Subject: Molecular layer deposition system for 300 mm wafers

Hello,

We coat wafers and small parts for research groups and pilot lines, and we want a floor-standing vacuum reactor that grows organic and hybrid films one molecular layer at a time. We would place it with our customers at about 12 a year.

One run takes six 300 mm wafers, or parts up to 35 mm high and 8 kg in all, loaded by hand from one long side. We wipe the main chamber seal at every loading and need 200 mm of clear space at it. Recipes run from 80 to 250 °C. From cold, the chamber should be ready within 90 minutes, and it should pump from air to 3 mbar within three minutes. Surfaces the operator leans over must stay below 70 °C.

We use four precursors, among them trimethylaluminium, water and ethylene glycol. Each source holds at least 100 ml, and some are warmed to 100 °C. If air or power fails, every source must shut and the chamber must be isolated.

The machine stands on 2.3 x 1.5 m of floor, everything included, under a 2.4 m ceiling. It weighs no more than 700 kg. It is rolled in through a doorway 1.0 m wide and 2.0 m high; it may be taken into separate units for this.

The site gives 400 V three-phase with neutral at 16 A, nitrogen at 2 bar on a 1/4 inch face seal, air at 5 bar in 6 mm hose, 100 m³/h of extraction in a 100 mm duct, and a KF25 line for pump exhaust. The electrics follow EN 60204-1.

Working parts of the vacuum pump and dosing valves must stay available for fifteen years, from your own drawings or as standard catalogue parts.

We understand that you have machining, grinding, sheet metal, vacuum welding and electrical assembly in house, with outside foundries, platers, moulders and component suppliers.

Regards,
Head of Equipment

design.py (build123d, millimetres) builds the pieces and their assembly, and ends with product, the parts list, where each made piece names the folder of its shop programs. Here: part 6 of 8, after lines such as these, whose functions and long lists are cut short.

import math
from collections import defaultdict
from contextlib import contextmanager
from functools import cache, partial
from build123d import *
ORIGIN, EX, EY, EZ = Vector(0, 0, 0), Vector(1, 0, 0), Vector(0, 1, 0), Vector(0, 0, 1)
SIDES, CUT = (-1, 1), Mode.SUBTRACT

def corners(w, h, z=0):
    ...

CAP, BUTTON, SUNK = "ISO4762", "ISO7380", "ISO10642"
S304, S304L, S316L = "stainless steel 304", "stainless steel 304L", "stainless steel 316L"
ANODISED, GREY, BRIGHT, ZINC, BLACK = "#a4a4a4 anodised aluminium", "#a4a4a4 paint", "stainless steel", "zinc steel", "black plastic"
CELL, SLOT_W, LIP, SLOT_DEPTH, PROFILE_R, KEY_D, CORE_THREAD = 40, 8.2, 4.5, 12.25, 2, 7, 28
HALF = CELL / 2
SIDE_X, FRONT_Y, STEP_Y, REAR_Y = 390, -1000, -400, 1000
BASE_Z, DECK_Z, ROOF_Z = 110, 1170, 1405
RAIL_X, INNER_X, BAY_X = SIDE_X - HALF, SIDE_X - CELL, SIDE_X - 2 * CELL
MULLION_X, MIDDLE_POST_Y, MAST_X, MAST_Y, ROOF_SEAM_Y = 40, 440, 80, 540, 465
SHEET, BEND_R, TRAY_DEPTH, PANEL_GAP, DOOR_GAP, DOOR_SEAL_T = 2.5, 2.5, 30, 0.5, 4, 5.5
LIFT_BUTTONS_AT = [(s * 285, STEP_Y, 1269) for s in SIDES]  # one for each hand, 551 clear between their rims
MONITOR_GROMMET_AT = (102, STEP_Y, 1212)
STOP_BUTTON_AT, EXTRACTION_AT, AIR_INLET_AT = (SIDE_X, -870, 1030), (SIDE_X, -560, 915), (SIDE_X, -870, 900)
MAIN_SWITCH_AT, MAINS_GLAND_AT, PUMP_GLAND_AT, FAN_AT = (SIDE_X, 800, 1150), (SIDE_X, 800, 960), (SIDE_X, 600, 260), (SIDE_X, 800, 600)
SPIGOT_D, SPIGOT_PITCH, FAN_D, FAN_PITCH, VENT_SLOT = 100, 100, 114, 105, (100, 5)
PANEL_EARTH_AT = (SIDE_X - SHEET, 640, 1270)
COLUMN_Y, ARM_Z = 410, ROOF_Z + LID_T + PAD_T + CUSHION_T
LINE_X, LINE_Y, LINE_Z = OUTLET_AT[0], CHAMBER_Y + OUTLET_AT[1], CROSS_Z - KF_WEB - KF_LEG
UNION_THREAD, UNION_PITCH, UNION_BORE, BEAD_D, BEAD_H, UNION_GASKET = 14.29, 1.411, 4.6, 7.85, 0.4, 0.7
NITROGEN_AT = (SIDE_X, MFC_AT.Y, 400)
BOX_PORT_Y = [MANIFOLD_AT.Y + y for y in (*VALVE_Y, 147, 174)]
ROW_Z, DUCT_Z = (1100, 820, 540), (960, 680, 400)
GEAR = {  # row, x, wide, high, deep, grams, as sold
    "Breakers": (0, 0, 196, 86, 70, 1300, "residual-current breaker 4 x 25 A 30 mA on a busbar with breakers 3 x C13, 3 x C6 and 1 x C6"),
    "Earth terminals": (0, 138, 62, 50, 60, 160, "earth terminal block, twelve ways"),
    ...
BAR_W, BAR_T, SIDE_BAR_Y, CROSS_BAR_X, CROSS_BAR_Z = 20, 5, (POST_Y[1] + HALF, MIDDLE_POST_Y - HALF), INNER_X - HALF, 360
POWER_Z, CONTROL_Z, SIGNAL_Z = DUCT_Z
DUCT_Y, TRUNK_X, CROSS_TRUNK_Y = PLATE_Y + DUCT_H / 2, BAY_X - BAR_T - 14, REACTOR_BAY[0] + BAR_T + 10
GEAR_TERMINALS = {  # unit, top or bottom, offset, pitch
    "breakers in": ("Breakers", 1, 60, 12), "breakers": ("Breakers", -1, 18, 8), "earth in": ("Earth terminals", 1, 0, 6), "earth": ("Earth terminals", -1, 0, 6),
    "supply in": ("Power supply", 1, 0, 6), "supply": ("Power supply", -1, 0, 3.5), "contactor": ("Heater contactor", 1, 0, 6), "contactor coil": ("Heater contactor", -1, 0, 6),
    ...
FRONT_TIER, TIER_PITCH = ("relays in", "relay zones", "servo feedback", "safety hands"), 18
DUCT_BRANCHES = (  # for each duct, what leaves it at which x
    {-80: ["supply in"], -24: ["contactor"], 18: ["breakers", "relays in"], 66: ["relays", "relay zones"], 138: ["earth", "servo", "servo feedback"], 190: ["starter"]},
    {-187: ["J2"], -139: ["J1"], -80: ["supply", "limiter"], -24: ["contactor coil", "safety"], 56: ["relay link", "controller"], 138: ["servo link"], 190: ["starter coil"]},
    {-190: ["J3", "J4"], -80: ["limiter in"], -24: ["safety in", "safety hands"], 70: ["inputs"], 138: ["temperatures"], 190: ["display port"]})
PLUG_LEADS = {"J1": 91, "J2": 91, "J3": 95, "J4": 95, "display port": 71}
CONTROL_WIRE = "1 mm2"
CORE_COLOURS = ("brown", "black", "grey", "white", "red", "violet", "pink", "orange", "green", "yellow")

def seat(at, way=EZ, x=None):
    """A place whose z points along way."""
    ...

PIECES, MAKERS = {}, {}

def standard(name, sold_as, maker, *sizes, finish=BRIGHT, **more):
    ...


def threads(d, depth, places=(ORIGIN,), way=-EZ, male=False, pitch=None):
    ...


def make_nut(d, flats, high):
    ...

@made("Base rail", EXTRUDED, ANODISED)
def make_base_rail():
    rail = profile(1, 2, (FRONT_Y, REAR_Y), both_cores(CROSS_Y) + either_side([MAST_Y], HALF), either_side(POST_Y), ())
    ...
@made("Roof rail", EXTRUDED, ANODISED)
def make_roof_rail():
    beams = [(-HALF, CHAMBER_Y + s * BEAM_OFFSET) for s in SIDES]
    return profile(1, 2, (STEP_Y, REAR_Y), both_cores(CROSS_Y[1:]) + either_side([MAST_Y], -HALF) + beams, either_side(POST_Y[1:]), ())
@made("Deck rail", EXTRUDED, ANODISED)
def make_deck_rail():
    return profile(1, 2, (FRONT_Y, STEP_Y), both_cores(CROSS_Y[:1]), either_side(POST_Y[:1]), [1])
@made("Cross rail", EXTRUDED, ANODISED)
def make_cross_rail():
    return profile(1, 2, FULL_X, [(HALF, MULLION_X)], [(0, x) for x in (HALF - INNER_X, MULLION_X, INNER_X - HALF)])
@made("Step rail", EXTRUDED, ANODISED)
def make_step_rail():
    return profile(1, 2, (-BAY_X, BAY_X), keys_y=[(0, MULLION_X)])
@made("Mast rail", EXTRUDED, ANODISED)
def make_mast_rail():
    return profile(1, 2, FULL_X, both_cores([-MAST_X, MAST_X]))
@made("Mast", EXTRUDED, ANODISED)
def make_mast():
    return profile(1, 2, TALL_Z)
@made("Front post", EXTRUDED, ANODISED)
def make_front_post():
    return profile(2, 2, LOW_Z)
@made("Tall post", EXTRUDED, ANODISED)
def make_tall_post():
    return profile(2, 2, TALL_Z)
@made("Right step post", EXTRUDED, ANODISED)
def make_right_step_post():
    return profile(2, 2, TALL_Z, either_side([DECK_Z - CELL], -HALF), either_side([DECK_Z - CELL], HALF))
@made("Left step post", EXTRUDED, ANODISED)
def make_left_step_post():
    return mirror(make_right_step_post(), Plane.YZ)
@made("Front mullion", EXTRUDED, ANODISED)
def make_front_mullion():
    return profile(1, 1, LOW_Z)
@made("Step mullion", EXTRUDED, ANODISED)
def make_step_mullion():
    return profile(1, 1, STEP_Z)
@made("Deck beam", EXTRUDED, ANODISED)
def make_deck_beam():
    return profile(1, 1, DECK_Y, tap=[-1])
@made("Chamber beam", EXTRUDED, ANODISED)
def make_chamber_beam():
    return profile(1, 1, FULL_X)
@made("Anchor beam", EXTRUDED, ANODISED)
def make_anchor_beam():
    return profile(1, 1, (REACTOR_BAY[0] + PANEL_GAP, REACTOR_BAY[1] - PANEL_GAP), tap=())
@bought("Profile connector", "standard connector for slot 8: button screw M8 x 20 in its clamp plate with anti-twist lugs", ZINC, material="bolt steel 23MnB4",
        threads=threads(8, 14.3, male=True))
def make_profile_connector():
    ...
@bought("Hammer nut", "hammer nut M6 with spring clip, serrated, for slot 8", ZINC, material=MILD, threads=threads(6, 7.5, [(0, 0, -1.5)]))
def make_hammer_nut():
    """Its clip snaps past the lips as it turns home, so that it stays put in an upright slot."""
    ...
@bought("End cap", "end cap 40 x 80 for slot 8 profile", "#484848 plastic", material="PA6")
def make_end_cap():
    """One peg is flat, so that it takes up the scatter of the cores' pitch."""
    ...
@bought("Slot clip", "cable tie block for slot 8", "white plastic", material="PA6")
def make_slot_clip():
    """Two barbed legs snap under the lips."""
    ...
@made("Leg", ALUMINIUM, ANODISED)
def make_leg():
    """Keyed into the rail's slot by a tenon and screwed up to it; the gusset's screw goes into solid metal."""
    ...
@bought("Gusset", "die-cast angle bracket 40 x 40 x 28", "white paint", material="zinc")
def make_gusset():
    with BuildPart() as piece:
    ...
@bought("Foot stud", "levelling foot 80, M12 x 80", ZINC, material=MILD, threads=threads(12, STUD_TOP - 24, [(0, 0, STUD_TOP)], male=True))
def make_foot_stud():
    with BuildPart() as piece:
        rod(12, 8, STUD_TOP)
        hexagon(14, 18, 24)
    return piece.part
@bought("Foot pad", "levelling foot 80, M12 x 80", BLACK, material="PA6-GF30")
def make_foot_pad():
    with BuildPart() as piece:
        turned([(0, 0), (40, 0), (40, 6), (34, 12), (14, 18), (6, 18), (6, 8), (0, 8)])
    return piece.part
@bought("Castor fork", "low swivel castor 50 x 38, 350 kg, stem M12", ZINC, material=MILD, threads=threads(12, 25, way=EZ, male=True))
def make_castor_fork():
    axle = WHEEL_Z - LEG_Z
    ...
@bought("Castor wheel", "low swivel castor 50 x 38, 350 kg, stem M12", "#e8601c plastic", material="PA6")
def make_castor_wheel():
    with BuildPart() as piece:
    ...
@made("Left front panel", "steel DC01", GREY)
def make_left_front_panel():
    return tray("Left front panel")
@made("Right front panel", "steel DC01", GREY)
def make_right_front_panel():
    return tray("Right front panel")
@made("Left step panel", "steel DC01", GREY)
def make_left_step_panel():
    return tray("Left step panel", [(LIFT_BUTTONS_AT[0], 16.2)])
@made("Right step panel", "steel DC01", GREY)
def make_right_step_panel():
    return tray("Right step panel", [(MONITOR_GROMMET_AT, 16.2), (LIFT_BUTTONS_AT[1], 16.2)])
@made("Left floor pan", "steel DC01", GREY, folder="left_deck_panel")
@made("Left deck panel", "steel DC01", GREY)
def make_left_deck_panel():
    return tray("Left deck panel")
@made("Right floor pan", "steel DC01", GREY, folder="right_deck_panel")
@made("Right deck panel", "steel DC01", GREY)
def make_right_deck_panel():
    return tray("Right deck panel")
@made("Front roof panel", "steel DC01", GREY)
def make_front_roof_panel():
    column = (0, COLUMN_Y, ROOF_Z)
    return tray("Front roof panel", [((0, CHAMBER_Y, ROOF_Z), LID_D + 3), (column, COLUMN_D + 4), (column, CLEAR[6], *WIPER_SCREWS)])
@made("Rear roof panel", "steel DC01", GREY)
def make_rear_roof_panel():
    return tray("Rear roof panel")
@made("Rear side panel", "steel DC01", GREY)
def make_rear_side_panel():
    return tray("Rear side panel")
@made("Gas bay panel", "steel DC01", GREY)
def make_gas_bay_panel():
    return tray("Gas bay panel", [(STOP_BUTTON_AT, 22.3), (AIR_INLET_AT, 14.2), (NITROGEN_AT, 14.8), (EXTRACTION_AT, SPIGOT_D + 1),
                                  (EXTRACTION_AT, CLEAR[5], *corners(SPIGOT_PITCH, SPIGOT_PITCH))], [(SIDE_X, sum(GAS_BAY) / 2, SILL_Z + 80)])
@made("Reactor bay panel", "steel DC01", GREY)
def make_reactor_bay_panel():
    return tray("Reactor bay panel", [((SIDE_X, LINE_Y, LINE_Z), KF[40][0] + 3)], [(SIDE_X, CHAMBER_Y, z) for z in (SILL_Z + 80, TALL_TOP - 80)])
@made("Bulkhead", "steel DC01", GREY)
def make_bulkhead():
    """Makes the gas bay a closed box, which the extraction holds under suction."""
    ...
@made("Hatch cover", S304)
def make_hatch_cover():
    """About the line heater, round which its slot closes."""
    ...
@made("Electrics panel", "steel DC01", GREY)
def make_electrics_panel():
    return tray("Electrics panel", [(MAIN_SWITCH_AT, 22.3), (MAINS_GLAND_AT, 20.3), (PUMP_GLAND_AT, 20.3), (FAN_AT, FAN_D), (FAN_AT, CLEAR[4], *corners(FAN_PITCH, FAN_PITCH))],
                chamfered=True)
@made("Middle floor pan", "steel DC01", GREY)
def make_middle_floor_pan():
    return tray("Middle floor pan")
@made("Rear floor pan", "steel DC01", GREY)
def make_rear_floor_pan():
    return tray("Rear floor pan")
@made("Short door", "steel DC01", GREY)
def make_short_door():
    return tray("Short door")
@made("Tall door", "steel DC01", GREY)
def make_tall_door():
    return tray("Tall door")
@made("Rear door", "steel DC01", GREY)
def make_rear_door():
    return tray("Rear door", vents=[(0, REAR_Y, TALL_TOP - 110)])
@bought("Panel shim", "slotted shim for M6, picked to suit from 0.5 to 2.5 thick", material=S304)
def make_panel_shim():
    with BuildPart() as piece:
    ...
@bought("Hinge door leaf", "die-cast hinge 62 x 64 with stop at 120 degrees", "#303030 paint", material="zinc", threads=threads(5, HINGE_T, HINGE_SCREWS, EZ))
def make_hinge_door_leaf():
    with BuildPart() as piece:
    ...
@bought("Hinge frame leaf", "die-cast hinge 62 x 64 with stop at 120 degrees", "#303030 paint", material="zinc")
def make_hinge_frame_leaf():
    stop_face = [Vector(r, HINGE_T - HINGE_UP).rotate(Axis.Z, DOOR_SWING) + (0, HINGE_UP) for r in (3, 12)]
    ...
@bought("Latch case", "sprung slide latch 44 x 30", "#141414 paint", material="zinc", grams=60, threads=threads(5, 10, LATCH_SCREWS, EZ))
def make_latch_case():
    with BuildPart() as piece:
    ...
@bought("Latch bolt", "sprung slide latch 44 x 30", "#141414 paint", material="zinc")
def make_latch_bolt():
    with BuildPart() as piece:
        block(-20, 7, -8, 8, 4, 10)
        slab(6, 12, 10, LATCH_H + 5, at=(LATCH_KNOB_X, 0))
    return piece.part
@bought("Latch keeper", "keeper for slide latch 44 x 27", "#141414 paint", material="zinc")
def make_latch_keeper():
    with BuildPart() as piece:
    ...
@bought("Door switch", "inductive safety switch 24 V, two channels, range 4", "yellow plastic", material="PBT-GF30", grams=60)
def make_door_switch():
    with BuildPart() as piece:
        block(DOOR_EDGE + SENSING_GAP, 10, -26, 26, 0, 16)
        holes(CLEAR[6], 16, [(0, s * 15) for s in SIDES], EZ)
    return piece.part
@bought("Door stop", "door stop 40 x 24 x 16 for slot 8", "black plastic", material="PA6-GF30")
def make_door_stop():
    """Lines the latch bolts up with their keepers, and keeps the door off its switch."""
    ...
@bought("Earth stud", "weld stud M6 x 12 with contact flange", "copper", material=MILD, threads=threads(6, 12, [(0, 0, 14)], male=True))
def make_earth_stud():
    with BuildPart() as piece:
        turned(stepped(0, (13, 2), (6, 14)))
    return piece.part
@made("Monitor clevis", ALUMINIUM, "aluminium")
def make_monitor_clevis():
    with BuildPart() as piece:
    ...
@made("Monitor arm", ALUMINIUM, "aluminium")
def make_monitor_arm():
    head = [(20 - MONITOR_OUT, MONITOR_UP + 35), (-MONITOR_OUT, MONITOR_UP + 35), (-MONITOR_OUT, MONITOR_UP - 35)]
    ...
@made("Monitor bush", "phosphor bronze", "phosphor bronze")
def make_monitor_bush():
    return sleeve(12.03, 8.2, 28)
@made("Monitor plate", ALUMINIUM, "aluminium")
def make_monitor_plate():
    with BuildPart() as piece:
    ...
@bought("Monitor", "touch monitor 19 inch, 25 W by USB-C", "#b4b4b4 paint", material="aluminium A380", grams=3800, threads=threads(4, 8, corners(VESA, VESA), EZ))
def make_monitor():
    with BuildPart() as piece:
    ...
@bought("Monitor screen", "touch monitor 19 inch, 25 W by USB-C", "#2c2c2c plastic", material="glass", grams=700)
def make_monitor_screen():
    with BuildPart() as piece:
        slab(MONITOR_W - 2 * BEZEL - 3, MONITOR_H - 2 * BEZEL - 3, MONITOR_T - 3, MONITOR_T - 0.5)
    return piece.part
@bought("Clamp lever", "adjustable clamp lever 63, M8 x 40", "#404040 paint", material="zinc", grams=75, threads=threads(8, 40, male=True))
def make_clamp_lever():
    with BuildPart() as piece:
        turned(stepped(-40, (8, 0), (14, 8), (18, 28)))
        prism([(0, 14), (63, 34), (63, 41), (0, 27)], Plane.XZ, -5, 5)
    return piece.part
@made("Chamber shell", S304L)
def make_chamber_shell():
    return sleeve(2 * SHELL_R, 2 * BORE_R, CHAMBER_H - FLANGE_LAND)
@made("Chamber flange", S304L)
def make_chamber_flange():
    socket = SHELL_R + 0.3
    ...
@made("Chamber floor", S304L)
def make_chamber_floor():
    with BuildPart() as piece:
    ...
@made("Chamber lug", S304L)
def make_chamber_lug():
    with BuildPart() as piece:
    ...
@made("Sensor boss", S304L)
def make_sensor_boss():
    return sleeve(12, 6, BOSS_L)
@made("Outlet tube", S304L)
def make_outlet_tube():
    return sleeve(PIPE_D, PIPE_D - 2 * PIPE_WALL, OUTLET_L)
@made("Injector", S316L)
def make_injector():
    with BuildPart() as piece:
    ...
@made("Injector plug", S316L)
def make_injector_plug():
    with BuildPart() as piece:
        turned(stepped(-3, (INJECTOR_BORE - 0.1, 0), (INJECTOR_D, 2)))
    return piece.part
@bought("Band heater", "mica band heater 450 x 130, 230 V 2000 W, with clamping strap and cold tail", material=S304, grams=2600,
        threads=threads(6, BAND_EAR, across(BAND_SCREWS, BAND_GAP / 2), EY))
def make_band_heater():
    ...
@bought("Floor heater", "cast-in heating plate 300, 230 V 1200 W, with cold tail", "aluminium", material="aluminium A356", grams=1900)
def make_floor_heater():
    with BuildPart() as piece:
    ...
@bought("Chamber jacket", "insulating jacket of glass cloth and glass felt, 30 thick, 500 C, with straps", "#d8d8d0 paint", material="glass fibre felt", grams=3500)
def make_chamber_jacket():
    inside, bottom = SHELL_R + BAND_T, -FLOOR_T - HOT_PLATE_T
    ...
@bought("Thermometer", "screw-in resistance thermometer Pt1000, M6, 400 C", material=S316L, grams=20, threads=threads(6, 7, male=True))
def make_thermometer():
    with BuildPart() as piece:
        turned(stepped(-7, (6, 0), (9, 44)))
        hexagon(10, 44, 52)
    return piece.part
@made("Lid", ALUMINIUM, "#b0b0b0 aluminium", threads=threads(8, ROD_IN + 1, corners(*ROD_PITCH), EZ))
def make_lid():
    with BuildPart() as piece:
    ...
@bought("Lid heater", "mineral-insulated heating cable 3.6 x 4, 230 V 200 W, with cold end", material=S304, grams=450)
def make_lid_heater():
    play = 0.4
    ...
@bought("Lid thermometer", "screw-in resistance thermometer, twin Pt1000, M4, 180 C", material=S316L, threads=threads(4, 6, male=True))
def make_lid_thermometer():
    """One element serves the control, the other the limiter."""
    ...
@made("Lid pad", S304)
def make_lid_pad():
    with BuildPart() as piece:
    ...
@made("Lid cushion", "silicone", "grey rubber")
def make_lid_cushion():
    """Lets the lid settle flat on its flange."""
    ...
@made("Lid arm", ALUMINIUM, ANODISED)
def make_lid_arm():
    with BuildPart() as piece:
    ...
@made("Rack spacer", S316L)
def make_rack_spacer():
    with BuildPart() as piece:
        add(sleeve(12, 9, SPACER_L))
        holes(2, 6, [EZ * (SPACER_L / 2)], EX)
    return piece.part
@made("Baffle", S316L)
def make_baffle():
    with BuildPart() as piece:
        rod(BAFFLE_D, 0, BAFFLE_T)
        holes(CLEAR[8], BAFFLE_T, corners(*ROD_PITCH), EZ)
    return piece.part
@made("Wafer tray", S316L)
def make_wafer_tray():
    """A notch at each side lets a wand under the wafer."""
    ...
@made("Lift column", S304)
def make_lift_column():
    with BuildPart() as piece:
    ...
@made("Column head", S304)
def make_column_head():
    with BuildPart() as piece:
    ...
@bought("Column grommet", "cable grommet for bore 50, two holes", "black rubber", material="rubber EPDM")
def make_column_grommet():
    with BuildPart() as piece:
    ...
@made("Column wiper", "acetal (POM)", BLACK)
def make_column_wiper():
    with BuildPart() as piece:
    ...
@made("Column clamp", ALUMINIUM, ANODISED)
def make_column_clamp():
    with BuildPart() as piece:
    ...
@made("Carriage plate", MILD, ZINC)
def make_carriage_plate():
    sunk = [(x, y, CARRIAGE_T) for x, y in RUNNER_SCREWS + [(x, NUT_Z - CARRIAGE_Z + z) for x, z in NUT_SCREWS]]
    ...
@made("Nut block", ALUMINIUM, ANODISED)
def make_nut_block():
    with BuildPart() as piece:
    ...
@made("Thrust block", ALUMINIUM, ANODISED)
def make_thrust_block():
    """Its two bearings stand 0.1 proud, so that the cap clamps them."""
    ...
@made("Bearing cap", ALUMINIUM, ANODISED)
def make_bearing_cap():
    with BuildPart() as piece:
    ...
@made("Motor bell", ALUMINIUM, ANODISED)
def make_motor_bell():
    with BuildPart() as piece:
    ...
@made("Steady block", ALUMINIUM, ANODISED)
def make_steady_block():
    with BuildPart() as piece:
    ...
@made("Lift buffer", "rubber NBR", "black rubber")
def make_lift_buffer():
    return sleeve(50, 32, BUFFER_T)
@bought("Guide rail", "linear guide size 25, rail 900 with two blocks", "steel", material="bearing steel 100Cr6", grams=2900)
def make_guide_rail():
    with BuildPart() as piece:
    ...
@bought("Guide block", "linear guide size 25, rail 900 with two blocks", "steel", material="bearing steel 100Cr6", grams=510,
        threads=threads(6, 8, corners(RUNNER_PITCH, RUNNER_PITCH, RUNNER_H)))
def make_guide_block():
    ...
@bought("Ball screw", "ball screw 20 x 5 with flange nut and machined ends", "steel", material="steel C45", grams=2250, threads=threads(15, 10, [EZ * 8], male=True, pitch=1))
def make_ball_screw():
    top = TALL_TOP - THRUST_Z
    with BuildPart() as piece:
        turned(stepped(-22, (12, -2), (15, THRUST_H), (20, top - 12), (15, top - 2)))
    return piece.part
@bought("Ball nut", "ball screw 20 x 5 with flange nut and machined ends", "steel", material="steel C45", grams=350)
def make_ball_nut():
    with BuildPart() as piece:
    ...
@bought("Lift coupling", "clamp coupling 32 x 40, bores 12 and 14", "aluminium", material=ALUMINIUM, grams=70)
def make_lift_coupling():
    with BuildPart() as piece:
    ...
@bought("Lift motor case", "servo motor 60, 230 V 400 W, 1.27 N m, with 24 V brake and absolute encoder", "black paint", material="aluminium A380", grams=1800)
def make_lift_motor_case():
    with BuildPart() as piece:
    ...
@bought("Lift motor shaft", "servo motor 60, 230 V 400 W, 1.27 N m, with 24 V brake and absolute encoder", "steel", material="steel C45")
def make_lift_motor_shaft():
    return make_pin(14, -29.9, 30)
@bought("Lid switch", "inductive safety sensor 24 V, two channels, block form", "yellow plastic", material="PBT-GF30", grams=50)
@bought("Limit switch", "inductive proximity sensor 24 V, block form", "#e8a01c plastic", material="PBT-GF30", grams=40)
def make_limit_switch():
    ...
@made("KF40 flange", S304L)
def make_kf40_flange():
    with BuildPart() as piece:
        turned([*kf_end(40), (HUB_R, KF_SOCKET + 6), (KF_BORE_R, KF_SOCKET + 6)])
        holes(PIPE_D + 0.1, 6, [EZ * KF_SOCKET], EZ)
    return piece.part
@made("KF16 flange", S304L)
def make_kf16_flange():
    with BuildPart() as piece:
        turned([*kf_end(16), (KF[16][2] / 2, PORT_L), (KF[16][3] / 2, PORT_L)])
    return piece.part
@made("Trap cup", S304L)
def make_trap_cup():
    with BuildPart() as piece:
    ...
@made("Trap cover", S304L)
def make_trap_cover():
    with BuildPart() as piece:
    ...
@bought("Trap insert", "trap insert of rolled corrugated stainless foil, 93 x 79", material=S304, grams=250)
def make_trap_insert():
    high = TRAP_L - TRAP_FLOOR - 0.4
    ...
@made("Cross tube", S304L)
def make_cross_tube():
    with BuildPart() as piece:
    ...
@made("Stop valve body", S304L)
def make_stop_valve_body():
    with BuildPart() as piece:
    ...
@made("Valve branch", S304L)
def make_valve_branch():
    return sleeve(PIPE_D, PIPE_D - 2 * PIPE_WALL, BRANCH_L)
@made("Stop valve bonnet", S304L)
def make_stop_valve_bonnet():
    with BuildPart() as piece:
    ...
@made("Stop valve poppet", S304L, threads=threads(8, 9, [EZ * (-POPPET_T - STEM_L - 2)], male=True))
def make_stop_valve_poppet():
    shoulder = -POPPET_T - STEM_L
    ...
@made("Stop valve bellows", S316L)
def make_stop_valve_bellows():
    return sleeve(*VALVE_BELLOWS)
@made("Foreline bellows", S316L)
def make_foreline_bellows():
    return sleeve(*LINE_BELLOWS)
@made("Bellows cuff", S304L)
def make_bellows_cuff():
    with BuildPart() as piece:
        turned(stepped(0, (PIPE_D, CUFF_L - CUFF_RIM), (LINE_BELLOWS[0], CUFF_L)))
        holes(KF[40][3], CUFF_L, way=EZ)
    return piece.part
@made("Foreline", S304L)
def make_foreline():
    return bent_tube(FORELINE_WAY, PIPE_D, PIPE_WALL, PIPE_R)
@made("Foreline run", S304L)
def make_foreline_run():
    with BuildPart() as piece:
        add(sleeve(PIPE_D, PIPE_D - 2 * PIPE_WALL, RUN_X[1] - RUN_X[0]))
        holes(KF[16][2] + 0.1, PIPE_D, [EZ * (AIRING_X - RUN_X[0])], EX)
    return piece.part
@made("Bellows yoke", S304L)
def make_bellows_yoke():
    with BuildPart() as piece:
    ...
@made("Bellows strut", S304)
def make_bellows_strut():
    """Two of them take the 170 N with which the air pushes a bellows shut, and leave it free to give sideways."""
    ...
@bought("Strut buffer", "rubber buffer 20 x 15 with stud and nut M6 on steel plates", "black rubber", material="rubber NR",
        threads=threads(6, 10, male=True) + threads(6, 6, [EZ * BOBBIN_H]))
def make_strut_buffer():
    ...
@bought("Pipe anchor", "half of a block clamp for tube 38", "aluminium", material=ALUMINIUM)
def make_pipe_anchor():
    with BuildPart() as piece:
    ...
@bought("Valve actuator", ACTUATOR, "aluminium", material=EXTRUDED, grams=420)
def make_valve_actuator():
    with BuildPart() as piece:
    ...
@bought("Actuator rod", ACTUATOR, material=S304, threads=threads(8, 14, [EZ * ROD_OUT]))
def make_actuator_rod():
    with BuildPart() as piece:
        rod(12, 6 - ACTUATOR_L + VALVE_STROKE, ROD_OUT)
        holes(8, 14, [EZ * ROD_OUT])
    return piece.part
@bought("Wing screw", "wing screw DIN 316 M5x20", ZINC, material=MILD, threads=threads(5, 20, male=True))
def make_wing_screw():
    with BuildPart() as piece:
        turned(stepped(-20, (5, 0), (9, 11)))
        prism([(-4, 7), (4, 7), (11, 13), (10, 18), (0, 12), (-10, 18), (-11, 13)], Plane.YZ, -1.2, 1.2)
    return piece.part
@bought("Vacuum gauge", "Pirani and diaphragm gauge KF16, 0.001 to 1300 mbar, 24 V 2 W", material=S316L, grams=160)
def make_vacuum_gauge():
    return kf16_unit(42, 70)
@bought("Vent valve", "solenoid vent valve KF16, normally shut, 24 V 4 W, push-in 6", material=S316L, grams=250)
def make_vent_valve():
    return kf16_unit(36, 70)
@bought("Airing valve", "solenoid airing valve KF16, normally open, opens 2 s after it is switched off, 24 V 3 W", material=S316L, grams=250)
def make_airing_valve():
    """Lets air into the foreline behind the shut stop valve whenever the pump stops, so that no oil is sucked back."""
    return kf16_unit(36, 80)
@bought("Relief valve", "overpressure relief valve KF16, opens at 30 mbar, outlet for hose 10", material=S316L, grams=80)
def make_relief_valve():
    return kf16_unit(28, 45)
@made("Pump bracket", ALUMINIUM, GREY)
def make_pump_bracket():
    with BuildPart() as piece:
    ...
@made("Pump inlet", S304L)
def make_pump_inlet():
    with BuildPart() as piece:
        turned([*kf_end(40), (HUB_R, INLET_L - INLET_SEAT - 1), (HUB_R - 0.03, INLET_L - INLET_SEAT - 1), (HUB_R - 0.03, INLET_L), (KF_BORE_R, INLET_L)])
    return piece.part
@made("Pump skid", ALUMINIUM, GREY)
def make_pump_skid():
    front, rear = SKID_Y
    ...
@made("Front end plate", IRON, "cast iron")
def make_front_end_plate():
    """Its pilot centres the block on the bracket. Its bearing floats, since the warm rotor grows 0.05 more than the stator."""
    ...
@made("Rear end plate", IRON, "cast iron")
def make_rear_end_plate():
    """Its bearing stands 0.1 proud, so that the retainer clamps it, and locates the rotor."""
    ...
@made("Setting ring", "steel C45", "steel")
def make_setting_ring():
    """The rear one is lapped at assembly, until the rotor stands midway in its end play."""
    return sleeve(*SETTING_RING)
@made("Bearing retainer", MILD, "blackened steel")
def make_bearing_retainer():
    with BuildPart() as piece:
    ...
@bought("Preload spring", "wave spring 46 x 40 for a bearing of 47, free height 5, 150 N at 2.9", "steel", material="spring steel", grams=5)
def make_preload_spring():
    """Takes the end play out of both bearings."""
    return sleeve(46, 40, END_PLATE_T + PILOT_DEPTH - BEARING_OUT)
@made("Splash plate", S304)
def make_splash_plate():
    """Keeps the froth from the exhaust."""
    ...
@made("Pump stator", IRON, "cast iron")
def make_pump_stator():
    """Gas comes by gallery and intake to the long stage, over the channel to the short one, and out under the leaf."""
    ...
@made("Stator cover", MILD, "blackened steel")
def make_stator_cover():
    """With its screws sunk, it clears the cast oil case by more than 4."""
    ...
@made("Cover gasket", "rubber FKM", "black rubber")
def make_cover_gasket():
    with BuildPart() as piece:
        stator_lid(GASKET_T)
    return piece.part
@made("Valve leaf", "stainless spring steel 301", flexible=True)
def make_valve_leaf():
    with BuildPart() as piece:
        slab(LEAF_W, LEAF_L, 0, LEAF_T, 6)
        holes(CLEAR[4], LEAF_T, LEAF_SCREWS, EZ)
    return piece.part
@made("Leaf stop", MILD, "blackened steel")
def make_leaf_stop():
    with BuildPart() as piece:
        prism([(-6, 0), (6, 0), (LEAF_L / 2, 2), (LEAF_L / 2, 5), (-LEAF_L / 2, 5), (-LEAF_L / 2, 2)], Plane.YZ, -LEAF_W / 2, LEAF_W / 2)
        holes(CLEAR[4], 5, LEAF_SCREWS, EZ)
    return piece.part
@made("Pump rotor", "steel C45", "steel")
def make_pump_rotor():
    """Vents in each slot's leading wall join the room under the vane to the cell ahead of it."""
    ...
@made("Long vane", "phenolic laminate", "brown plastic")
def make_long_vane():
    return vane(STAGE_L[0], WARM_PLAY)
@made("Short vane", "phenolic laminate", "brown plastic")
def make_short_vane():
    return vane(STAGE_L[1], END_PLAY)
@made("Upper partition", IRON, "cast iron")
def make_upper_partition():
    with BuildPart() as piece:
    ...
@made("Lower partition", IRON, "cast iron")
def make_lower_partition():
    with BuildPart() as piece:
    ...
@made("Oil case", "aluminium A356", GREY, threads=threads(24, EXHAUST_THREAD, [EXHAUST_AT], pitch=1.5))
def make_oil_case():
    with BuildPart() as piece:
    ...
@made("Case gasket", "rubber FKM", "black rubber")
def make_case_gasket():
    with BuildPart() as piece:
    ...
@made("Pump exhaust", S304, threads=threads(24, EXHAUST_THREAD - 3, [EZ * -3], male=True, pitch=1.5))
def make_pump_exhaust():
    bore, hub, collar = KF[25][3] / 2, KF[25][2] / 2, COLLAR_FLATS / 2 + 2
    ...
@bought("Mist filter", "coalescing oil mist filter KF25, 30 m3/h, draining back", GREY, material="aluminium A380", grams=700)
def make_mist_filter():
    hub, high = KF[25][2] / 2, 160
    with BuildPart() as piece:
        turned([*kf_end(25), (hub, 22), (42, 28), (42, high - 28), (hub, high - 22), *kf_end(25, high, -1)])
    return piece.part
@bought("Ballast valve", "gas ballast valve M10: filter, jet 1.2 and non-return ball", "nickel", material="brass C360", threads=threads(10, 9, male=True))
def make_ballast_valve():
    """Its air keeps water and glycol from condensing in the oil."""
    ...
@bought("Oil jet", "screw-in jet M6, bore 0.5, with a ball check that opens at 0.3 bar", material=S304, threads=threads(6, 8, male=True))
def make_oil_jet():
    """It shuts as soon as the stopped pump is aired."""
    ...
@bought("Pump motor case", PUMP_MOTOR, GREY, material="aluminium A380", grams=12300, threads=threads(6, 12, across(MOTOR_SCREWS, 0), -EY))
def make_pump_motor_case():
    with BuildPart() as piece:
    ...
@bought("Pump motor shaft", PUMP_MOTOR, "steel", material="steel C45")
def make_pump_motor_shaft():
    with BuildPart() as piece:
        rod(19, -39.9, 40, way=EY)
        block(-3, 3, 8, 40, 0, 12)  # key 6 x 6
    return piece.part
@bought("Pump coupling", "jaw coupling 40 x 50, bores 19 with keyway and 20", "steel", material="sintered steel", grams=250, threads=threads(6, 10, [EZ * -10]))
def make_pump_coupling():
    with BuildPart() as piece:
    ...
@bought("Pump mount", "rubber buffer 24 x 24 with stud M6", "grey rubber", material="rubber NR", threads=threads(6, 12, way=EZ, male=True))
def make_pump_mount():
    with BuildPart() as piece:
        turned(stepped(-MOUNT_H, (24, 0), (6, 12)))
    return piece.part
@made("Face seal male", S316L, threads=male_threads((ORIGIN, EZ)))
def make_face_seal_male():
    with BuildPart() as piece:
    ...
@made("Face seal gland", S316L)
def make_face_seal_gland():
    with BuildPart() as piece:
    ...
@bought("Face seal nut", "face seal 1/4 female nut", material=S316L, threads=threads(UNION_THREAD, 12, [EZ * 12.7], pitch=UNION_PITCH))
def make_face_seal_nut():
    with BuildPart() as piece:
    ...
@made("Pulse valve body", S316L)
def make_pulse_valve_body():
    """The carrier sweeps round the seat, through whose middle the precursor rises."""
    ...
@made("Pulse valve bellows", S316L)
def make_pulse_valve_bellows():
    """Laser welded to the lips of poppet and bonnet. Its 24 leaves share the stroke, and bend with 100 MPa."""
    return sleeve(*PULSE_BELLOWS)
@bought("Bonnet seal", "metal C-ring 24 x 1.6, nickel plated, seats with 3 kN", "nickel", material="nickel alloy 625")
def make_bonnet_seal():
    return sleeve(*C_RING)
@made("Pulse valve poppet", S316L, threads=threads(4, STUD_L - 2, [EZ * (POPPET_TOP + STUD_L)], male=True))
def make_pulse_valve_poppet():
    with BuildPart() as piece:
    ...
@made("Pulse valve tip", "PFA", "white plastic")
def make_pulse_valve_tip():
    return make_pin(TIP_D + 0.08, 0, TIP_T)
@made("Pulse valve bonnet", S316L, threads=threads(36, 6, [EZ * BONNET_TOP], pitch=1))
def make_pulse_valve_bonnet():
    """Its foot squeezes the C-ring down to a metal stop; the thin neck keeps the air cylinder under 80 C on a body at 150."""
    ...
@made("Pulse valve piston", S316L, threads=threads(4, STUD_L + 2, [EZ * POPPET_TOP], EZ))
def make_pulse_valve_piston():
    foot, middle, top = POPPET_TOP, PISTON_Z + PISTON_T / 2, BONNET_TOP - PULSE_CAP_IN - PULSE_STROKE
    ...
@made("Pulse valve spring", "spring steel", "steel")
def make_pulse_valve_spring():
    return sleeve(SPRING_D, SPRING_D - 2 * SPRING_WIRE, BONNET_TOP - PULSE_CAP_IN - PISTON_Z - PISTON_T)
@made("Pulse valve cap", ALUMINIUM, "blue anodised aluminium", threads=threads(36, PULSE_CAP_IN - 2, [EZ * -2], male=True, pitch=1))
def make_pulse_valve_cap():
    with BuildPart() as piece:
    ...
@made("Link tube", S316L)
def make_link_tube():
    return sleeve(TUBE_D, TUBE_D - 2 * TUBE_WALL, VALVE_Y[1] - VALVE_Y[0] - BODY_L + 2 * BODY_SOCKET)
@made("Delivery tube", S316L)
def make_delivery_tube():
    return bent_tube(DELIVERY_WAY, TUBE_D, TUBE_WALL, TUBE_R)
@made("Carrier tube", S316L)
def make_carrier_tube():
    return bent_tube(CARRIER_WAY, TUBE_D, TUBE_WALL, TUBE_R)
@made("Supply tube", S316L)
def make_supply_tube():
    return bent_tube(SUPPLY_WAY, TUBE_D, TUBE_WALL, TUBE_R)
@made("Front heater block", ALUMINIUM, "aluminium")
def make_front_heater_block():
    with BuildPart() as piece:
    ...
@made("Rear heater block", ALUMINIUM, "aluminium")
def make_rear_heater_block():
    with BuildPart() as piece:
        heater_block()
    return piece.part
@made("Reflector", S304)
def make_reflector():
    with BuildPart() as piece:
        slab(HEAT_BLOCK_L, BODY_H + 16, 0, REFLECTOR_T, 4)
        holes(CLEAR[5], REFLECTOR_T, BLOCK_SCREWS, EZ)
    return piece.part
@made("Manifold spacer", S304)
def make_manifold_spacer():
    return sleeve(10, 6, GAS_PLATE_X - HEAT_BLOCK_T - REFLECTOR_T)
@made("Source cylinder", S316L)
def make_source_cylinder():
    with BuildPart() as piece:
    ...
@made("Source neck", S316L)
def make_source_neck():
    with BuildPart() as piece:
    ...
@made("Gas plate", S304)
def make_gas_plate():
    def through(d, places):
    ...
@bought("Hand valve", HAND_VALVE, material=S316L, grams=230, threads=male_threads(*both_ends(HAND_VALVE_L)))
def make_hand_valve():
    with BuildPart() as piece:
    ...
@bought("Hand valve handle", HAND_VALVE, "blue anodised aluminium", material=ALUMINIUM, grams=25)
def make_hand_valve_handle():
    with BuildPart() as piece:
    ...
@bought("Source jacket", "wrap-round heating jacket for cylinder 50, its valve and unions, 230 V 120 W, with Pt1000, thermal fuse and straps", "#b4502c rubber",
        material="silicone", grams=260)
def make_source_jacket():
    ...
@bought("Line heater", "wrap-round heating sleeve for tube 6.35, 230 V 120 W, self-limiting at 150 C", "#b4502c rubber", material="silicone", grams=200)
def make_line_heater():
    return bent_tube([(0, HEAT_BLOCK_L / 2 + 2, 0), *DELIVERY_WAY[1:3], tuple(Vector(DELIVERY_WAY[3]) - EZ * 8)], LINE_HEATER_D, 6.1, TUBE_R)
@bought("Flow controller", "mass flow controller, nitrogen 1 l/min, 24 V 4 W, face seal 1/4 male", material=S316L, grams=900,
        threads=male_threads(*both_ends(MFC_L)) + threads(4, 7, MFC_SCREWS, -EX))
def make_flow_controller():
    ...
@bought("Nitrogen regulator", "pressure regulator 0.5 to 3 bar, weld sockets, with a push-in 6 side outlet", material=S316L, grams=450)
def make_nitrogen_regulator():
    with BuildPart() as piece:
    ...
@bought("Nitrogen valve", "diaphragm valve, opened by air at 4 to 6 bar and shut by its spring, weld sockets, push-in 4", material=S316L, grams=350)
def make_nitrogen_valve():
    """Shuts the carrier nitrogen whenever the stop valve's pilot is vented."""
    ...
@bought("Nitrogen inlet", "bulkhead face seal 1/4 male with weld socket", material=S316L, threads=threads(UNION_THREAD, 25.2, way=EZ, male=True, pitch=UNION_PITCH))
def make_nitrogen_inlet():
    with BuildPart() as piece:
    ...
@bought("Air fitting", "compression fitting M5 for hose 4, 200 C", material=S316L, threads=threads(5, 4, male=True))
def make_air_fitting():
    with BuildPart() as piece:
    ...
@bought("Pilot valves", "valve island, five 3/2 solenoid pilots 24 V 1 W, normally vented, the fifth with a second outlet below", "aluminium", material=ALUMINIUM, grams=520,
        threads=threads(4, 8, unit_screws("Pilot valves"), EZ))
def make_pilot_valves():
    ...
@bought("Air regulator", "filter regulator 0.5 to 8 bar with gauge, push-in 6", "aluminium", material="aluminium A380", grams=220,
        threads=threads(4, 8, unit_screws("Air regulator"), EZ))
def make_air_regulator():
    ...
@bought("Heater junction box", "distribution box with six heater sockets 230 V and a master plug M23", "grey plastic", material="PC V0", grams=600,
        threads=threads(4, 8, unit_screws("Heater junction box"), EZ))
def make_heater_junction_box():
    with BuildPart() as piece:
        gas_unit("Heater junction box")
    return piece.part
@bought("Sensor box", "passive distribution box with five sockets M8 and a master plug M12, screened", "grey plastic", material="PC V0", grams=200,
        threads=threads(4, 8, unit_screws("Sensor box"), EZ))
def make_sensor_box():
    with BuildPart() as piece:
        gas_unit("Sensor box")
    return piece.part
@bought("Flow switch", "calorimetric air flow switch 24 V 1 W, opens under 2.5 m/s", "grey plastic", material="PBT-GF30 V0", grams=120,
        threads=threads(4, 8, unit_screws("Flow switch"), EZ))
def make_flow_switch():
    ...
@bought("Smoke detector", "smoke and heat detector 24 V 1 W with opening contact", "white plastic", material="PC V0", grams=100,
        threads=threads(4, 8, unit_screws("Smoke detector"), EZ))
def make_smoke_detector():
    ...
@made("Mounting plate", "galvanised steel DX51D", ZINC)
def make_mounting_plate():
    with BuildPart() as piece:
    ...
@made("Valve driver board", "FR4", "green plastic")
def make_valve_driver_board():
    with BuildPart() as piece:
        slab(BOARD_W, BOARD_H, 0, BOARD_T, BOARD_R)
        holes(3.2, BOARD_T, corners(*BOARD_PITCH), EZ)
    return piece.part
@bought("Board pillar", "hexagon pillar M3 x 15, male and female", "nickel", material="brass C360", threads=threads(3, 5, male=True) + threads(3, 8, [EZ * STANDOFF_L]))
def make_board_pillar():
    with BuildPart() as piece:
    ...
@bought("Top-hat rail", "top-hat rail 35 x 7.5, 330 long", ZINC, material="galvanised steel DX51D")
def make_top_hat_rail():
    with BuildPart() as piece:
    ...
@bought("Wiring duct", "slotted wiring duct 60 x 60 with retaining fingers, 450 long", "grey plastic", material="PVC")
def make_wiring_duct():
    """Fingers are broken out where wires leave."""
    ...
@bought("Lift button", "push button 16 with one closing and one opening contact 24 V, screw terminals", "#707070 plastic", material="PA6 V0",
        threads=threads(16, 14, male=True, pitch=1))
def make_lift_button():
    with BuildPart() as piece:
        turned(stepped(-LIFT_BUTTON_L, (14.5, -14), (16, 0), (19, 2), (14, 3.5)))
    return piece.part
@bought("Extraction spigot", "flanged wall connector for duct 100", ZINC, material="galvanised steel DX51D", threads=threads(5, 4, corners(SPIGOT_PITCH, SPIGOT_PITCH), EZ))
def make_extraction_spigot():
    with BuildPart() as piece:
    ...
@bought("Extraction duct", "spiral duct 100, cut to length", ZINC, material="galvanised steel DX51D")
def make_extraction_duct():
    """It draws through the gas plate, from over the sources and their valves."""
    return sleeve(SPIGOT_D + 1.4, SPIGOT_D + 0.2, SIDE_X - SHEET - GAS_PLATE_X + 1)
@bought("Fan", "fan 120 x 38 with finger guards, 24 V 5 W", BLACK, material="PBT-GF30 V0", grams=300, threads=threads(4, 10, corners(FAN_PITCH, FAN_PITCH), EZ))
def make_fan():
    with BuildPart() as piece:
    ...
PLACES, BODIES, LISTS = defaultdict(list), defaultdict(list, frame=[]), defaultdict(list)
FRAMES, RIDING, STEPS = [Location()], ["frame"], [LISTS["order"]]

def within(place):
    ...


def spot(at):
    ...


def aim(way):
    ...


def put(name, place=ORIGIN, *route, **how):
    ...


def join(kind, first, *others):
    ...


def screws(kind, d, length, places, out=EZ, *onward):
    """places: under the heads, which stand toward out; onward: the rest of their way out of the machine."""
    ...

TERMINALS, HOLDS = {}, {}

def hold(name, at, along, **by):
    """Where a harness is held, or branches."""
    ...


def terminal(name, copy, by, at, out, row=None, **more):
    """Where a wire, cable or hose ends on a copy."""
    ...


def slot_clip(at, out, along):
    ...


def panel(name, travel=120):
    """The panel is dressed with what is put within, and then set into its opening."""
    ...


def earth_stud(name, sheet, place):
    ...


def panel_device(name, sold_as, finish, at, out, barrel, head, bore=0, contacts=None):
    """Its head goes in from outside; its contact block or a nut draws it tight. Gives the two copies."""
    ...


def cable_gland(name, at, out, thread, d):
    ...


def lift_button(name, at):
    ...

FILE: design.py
def build_service_panels():
    with panel("Right step panel"):
        bushing, _ = panel_device("Monitor bushing", "split cable bushing M16 for cable 4.5", "#949494 plastic", MONITOR_GROMMET_AT, -EY, 16, [(19, 2)], 4.5)
        hold("monitor bushing", Vector(MONITOR_GROMMET_AT) + EY * 6, EY, by=bushing)
        lift_button("right button", LIFT_BUTTONS_AT[1])
    with panel("Left step panel"):
        lift_button("left button", LIFT_BUTTONS_AT[0])
    with panel("Gas bay panel", SIDE_X):
        _, contacts = panel_device("Stop button", "emergency stop mushroom head 40", "red plastic", STOP_BUTTON_AT, EX, 22, [(30, 16), (40, 30)],
                                   contacts=("emergency stop switch, two opening contacts 24 V", 30, 40, 42))
        terminal("stop button", contacts, "ferrule", Vector(STOP_BUTTON_AT) - EX * (SHEET + 42), -EX, EY)
        union, _ = panel_device("Air inlet", "bulkhead push-in union for hose 6", BLACK, AIR_INLET_AT, EX, 14, [(19, 12)], 4)
        terminal("air inlet", union, "fitting", Vector(AIR_INLET_AT) - EX * 14, -EX)
        with within(seat(EXTRACTION_AT, EX)):
            spigot = put("Extraction spigot")
            screws(BUTTON, 5, 8, corners(SPIGOT_PITCH, SPIGOT_PITCH, -SHEET), -EZ)
            join("glue", put("Extraction duct", seat(EZ * -SHEET, -EZ), -EZ), spigot)  # duct sealant
    nut = standard("Bulkhead nut", "bulkhead nut 9/16-18", make_nut, UNION_THREAD, 19, 5, material=S316L, threads=threads(UNION_THREAD, 5, way=EZ, pitch=UNION_PITCH))
    put(nut, seat(NITROGEN_AT, EX), EX)
    with panel("Electrics panel") as sheet:
        earth_stud("panel earth", sheet, seat(PANEL_EARTH_AT, -EX))
        _, contacts = panel_device("Main switch", "lockable rotary handle 64", "red plastic", MAIN_SWITCH_AT, EX, 22, [(64, 8), (44, 30)],
                                   contacts=("main switch 4 x 25 A, 400 V, with earth terminal", 60, 64, 60))
        for name, s in zip(("switch in", "switch out"), SIDES):
            terminal(name, contacts, "ferrule", Vector(MAIN_SWITCH_AT) + (-55, 0, s * 32), EZ * s, EY, pitch=10)
        for name, at, d in (("Mains gland", MAINS_GLAND_AT, 10.6), ("Pump gland", PUMP_GLAND_AT, 7)):
            cable_gland(name, at, EX, 20, d)
        with within(seat(FAN_AT, EX)):
            terminal("fan", put("Fan", seat(EZ * -SHEET, -EZ), -EZ), "lead", (-60, 40, -SHEET - 30), -EX)
            screws(BUTTON, 4, 12, corners(FAN_PITCH, FAN_PITCH))


# ---------------------------------------------------------------- Wiring

PINS = defaultdict(int)


@contextmanager
def harness(name, *runs):
    """It is laid after the last piece that was put."""
    runs = [run if isinstance(run, dict) else {"via": run} for run in runs]
    named = [item for run in runs for item in run["via"] if isinstance(item, str)]
    LISTS["harnesses"].append({"name": name, "after": STEPS[0][-1]["put"][0], "wires": [], "cables": [],
                               "ends": {key: TERMINALS[key] for key in named if key in TERMINALS}, "holds": {key: HOLDS[key] for key in named if key in HOLDS},
                               "runs": [run | {"via": [spot(item) if isinstance(item, tuple) else item for item in run["via"]]} for run in runs]})
    yield


def tied(*run):
    return {"via": run, "cover": "ties"}


def duct_runs(name, level):
    """The bundle in a duct, from its left breakout to its right one, and a branch to each unit above and below."""
    z, places, runs = DUCT_Z[level], list(DUCT_BRANCHES[level]), []
    names = [f"{name} left", *[f"{name} {k}" for k in range(2, len(places))], f"{name} right"]
    for breakout, x in zip(names, places):
        hold(breakout, (x, DUCT_Y, z), EX)
        runs += [[breakout, PLUG_LEADS.get(end) or round(math.dist(TERMINALS[end]["at"], (x, DUCT_Y, z))) - 4, end] for end in DUCT_BRANCHES[level][x]]
    return runs + [{"via": [names[k], places[k + 1] - places[k], names[k + 1]], "in": f"Wiring duct-{level + 1}"} for k in range(len(places) - 1)]


def pin(end):
    PINS[end] += 1
    return str(PINS[end])


def colour(net, otherwise):
    return {"PE": "green-yellow", "N": "blue", "GND": "blue"}.get(net, otherwise)


def wires(start, end, size, amps, *nets):
    plain = "red" if size == CONTROL_WIRE else "black"
    LISTS["harnesses"][-1]["wires"] += [[net, f"{start}.{pin(start)}", f"{end}.{pin(end)}", f"{size} {colour(net, plain)}", amps * (net != "PE")] for net in nets]


def cable(start, end, kind, amps, *nets):
    cores_of = [[net, pin(start), pin(end), colour(net, plain), amps * (net != "PE")] for net, plain in zip(nets, CORE_COLOURS)]
    LISTS["harnesses"][-1]["cables"].append({"kind": f"{len(nets)}x{kind} cable", "from": start, "to": end, "cores": cores_of})


def ready_made(start, end, kind, d, **more):
    LISTS["harnesses"][-1]["cables"].append({"kind": kind, "d": d, "from": start, "to": end, **more})


def hose(d, *run):
    with harness(f"Hose to {run[-1]}", run):
        ready_made(run[0], run[-1], {4: "PFA hose, bore 2.5", 6: "PU hose 6x4", 10: "PFA hose, bore 8"}[d], d)


def nets_of(name, *pins):
    return [f"{name} {end}".upper().replace(" ", "_") for end in pins]

def place_holds():
    for name, (unit, edge, offset, pitch) in GEAR_TERMINALS.items():
        row, x, _, high, *_ = GEAR[unit]
        terminal(name, f"{unit}-1", "ferrule", (x + offset, DUCT_Y + TIER_PITCH * (name in FRONT_TIER), ROW_Z[row] + edge * high / 2), EZ * edge, EX, pitch=pitch)
    terminal("display port", "Controller-1", "USB-C", Vector(TERMINALS["inputs"]["at"]) + EX * 120, -EZ, EX)
    TERMINALS["mains"] = {"by": "open", "at": spot(Vector(MAINS_GLAND_AT) + (80, 0, -160)), "out": aim(EZ)}
    high_bar, low_bar, cross_bar = all_of(*[name for name in PIECES if name.startswith("Lacing bar")])
    for name, bar, at, along in (("heater tie", high_bar, (TRUNK_X + 3, 200, POWER_Z), EY), ("box tie", high_bar, (TRUNK_X + 9, -240, POWER_Z), EY),
                                 ("sensor tie", high_bar, (BAY_X + 5, 250, POWER_Z), EY),
                                 ("rear tie", low_bar, (TRUNK_X, 360, SIGNAL_Z), EY), ("front tie", low_bar, (TRUNK_X, -120, SIGNAL_Z), EY),
                                 ("right tie", cross_bar, (170, CROSS_TRUNK_Y, CROSS_BAR_Z), EX), ("left tie", cross_bar, (-190, CROSS_TRUNK_Y - 3, CROSS_BAR_Z), EX)):
        hold(name, at, along, tie=bar)
    for name, at, out, along, bundle in (("high motor clip", (CROSS_BAR_X, MIDDLE_POST_Y + CELL, 740), EY, EZ, 15),
                                         ("low motor clip", (CROSS_BAR_X, MIDDLE_POST_Y + CELL, 370), EY, EZ, 15),
                                         ("lid clip", (-BAY_X, MIDDLE_POST_Y - HALF, 800), EX, EZ, 6),
                                         ("lid sensor clip", (-BAY_X, MIDDLE_POST_Y + HALF, 600), EX, EZ, 7),
                                         ("airing clip", (BAY_X, MIDDLE_POST_Y - HALF, 600), -EX, EZ, 5),
                                         ("low post clip", (BAY_X, SIDE_BAR_Y[0], 560), -EX, EZ, 16),
                                         ("high post clip", (BAY_X, SIDE_BAR_Y[0], 860), -EX, EZ, 16),
                                         ("right step clip", (160, STEP_Y + CELL, DECK_Z - HALF), EY, EX, 8),
                                         ("low mast clip", (MAST_X + HALF, MAST_Y + HALF, 540), EX, EZ, 8),
                                         ("high mast clip", (MAST_X + HALF, MAST_Y + HALF, 1140), EX, EZ, 5),
                                         ("step clip", (-40, STEP_Y + CELL, DECK_Z - HALF), EY, EX, 8)):
        hold(name, Vector(at) + out * (8 + bundle / 2), along, tie=slot_clip(at, out, along))


def wire_power():
    with harness("Mains", ["mains", 205, "mains gland", 190, "switch in"]):
        cable("mains", "switch in", "2.5", 14, "L1_IN", "L2_IN", "L3_IN", "N", "PE")
    hold("feed", (250, DUCT_Y + 10, 1250), EX)
    with harness("Feed", tied("switch out", 235, "feed"), tied("feed", 250, "breakers in"), ["feed", 180, "earth in"], ["feed", 150, (190, DUCT_Y, 1220), "plate earth"],
                 ["feed", 140, (215, DUCT_Y, 1275), "frame earth"], ["feed", 190, (350, 635, 1205), "panel earth"]):
        wires("switch out", "breakers in", "2.5 mm2", 14, "L1", "L2", "L3", "N")
        for end in ("switch out", "plate earth", "frame earth", "panel earth"):
            wires("earth in", end, "4 mm2", 0, "PE")
    with harness("Power", *duct_runs("power", 0),
                 ["power left", 570, (-240, DUCT_Y, POWER_Z), (-295, 540, POWER_Z), (-298, 420, 900), "lid clip", 935, (-290, 420, 400), (-150, COLUMN_Y - 8, 250), (-5, COLUMN_Y - 8, 380),
                  "column foot", 1185, (-6, COLUMN_Y + 6, 1400), (-6, COLUMN_Y - 25, 1459), (-2, 310, 1459), "lid heater"],
                 ["power right", 385, (240, DUCT_Y, POWER_Z), (325, 580, 920), "high motor clip", 372, "low motor clip"],
                 ["low motor clip", 350, (260, 490, 300), "lift motor"], ["low motor clip", 395, (270, 490, 255), "lift encoder"],
                 ["low motor clip", 215, (320, 560, 280), "pump gland", 1015, (480, 590, 200), (540, 480, 8), (700, 60, 6), (800, 20, 8), "pump motor"],
                 tied("power right", 515, (230, DUCT_Y, POWER_Z), (TRUNK_X, 540, POWER_Z), "heater tie", 442, "box tie"),
                 ["box tie", 430, (270, -290, 880), (225, -320, 680), "heater gland", 415, (210, -490, 580), (140, -560, 340), "heater box"],
                 ["heater tie", 300, (294, 130, 1050), (294, 110, 1160), "upper band"], ["heater tie", 160, "lower band"], ["heater tie", 295, (280, 125, 890), (200, 110, 835), "floor heater"]):
        wires("breakers", "contactor", "2.5 mm2", 10, "HEAT_L1", "HEAT_L2", "HEAT_L3")
        wires("contactor", "relays in", "2.5 mm2", 10, "SAFE_L1", "SAFE_L2", "SAFE_L3")
        wires("breakers", "relays in", "2.5 mm2", 10, "N")
        wires("breakers", "starter", "1.5 mm2", 1.9, "PUMP_L1", "PUMP_L2", "PUMP_L3")
        for end, amps in (("supply in", 0.8), ("servo", 2.5)):
            wires("breakers", end, "1.5 mm2", amps, "CONTROL_L", "N")
        for end in ("supply in", "relays in", "servo", "starter"):
            wires("earth", end, "2.5 mm2", 0, "PE")
        for end, amps in (("upper band", 8.7), ("lower band", 8.7), ("floor heater", 5.2)):
            cable("relays", end, "1.5 silicone", amps, *nets_of(end, "L"), "N", "PE")
        cable("relays", "lid heater", "0.5 robot", 0.9, "LID_L", "N", "PE")
        cable("relay zones", "heater box", "0.75", 3.7, *[f"ZONE_{number}_L" for number in range(1, 7)], "N", "PE")
        cable("servo", "lift motor", "0.75 screened", 2.8, *nets_of("lift", "U", "V", "W", "brake+", "brake-"), "PE")
        cable("servo feedback", "lift encoder", "0.25 screened", 0.2, *nets_of("encoder", "5V", "0V", "D+", "D-"))
        cable("starter", "pump motor", "1", 1.9, *nets_of("pump", "U", "V", "W"), "PE")
    zones = [*([f"jacket {number}", 135] for number in range(1, 5)), ["manifold heater", 420, (-25, -440, 740)], ["line heater", 385]]
    for number, run in enumerate(zones, 1):
        with harness(f"Zone {number}", [*run, f"socket {number}"]):
            cable(run[0], f"socket {number}", "0.5 silicone", 1.1, f"ZONE_{number}_L", "N", "PE")
    sensors = [*([f"jacket sensor {number}", 325] for number in range(1, 5)), ["manifold sensor", 515, (-25, -475, 600)]]
    for number, (run, y) in enumerate(zip(sensors, BOX_PORT_Y), 1):
        with harness(f"Zone sensor {number}", [*run, (-40, y, 290), f"sensor socket {number}"]):
            cable(run[0], f"sensor socket {number}", "0.25 screened PTFE", 0.01, *nets_of(f"zone {number}", "A", "B"))


def wire_control():
    with harness("Control", *duct_runs("control", 1), ["control left", 475, (-250, DUCT_Y, CONTROL_Z), (-300, 880, 650), "rear door switch"],
                 ["control left", 300, (-245, DUCT_Y, CONTROL_Z), (-295, 550, CONTROL_Z), (-298, 470, 660), "lid sensor clip", 760, (-290, 455, 400), (-150, 440, 240), (-5, COLUMN_Y + 10, 380),
                  "column sensor foot", 1180, (6, COLUMN_Y + 8, 1400), (8, COLUMN_Y - 25, 1458), (12, 315, 1458), "lid sensor"],
                 ["control right", 265, (280, DUCT_Y, CONTROL_Z), "fan"],
                 ["control right", 330, (245, DUCT_Y, CONTROL_Z), (290, 550, CONTROL_Z), (298, 435, 660), "airing clip", 265, (280, 400, 535), (225, 290, LINE_Z), "airing valve"]):
        for end, amps, net in (("controller", 2.2, "24V_A"), ("safety", 1, "24V_B"), ("limiter", 0.15, "24V_C"), ("relay link", 0.2, "24V_C"), ("servo link", 0.5, "24V_D")):
            wires("supply", end, CONTROL_WIRE, amps, net, "GND")
        cable("supply", "fan", "0.25", 0.2, "24V_C", "GND")
        wires("safety", "J1", CONTROL_WIRE, 0.4, "24V_SAFE", "GND")
        wires("safety", "servo link", CONTROL_WIRE, 0.1, "TORQUE_OFF_1", "TORQUE_OFF_2")
        wires("safety", "controller", CONTROL_WIRE, 0.4, "24V_GUARDED", "BOTH_HANDS")
        wires("controller", "limiter", CONTROL_WIRE, 0.2, "HEAT_ENABLE")
        wires("limiter", "contactor coil", CONTROL_WIRE, 0.2, "HEAT_ON")
        wires("supply", "contactor coil", CONTROL_WIRE, 0.2, "GND")
        wires("controller", "starter coil", CONTROL_WIRE, 0.3, "PUMP_ON", "GND")
        wires("supply", "starter coil", CONTROL_WIRE, 0.15, "24V_B")
        wires("starter coil", "safety", CONTROL_WIRE, 0.01, "PUMP_RUNS")
        cable("starter coil", "airing valve", "0.25", 0.15, "PUMP_RUNS", "GND")
        wires("controller", "J2", CONTROL_WIRE, 0.01, "ADDR0", "ADDR1", "PULSE", "PUMP", "VENT")
        for end in ("relay link", "servo link"):
            cable("controller", end, "0.25 screened", 0.05, *nets_of(end, "A", "B"))
        for start in ("controller", "limiter"):
            cable(start, "lid sensor", "0.14 screened robot", 0.01, *nets_of(f"lid {start}", "A", "B"))
        cable("safety", "rear door switch", "0.25", 0.05, "24V_B", "GND", *nets_of("rear door", 1, 2))
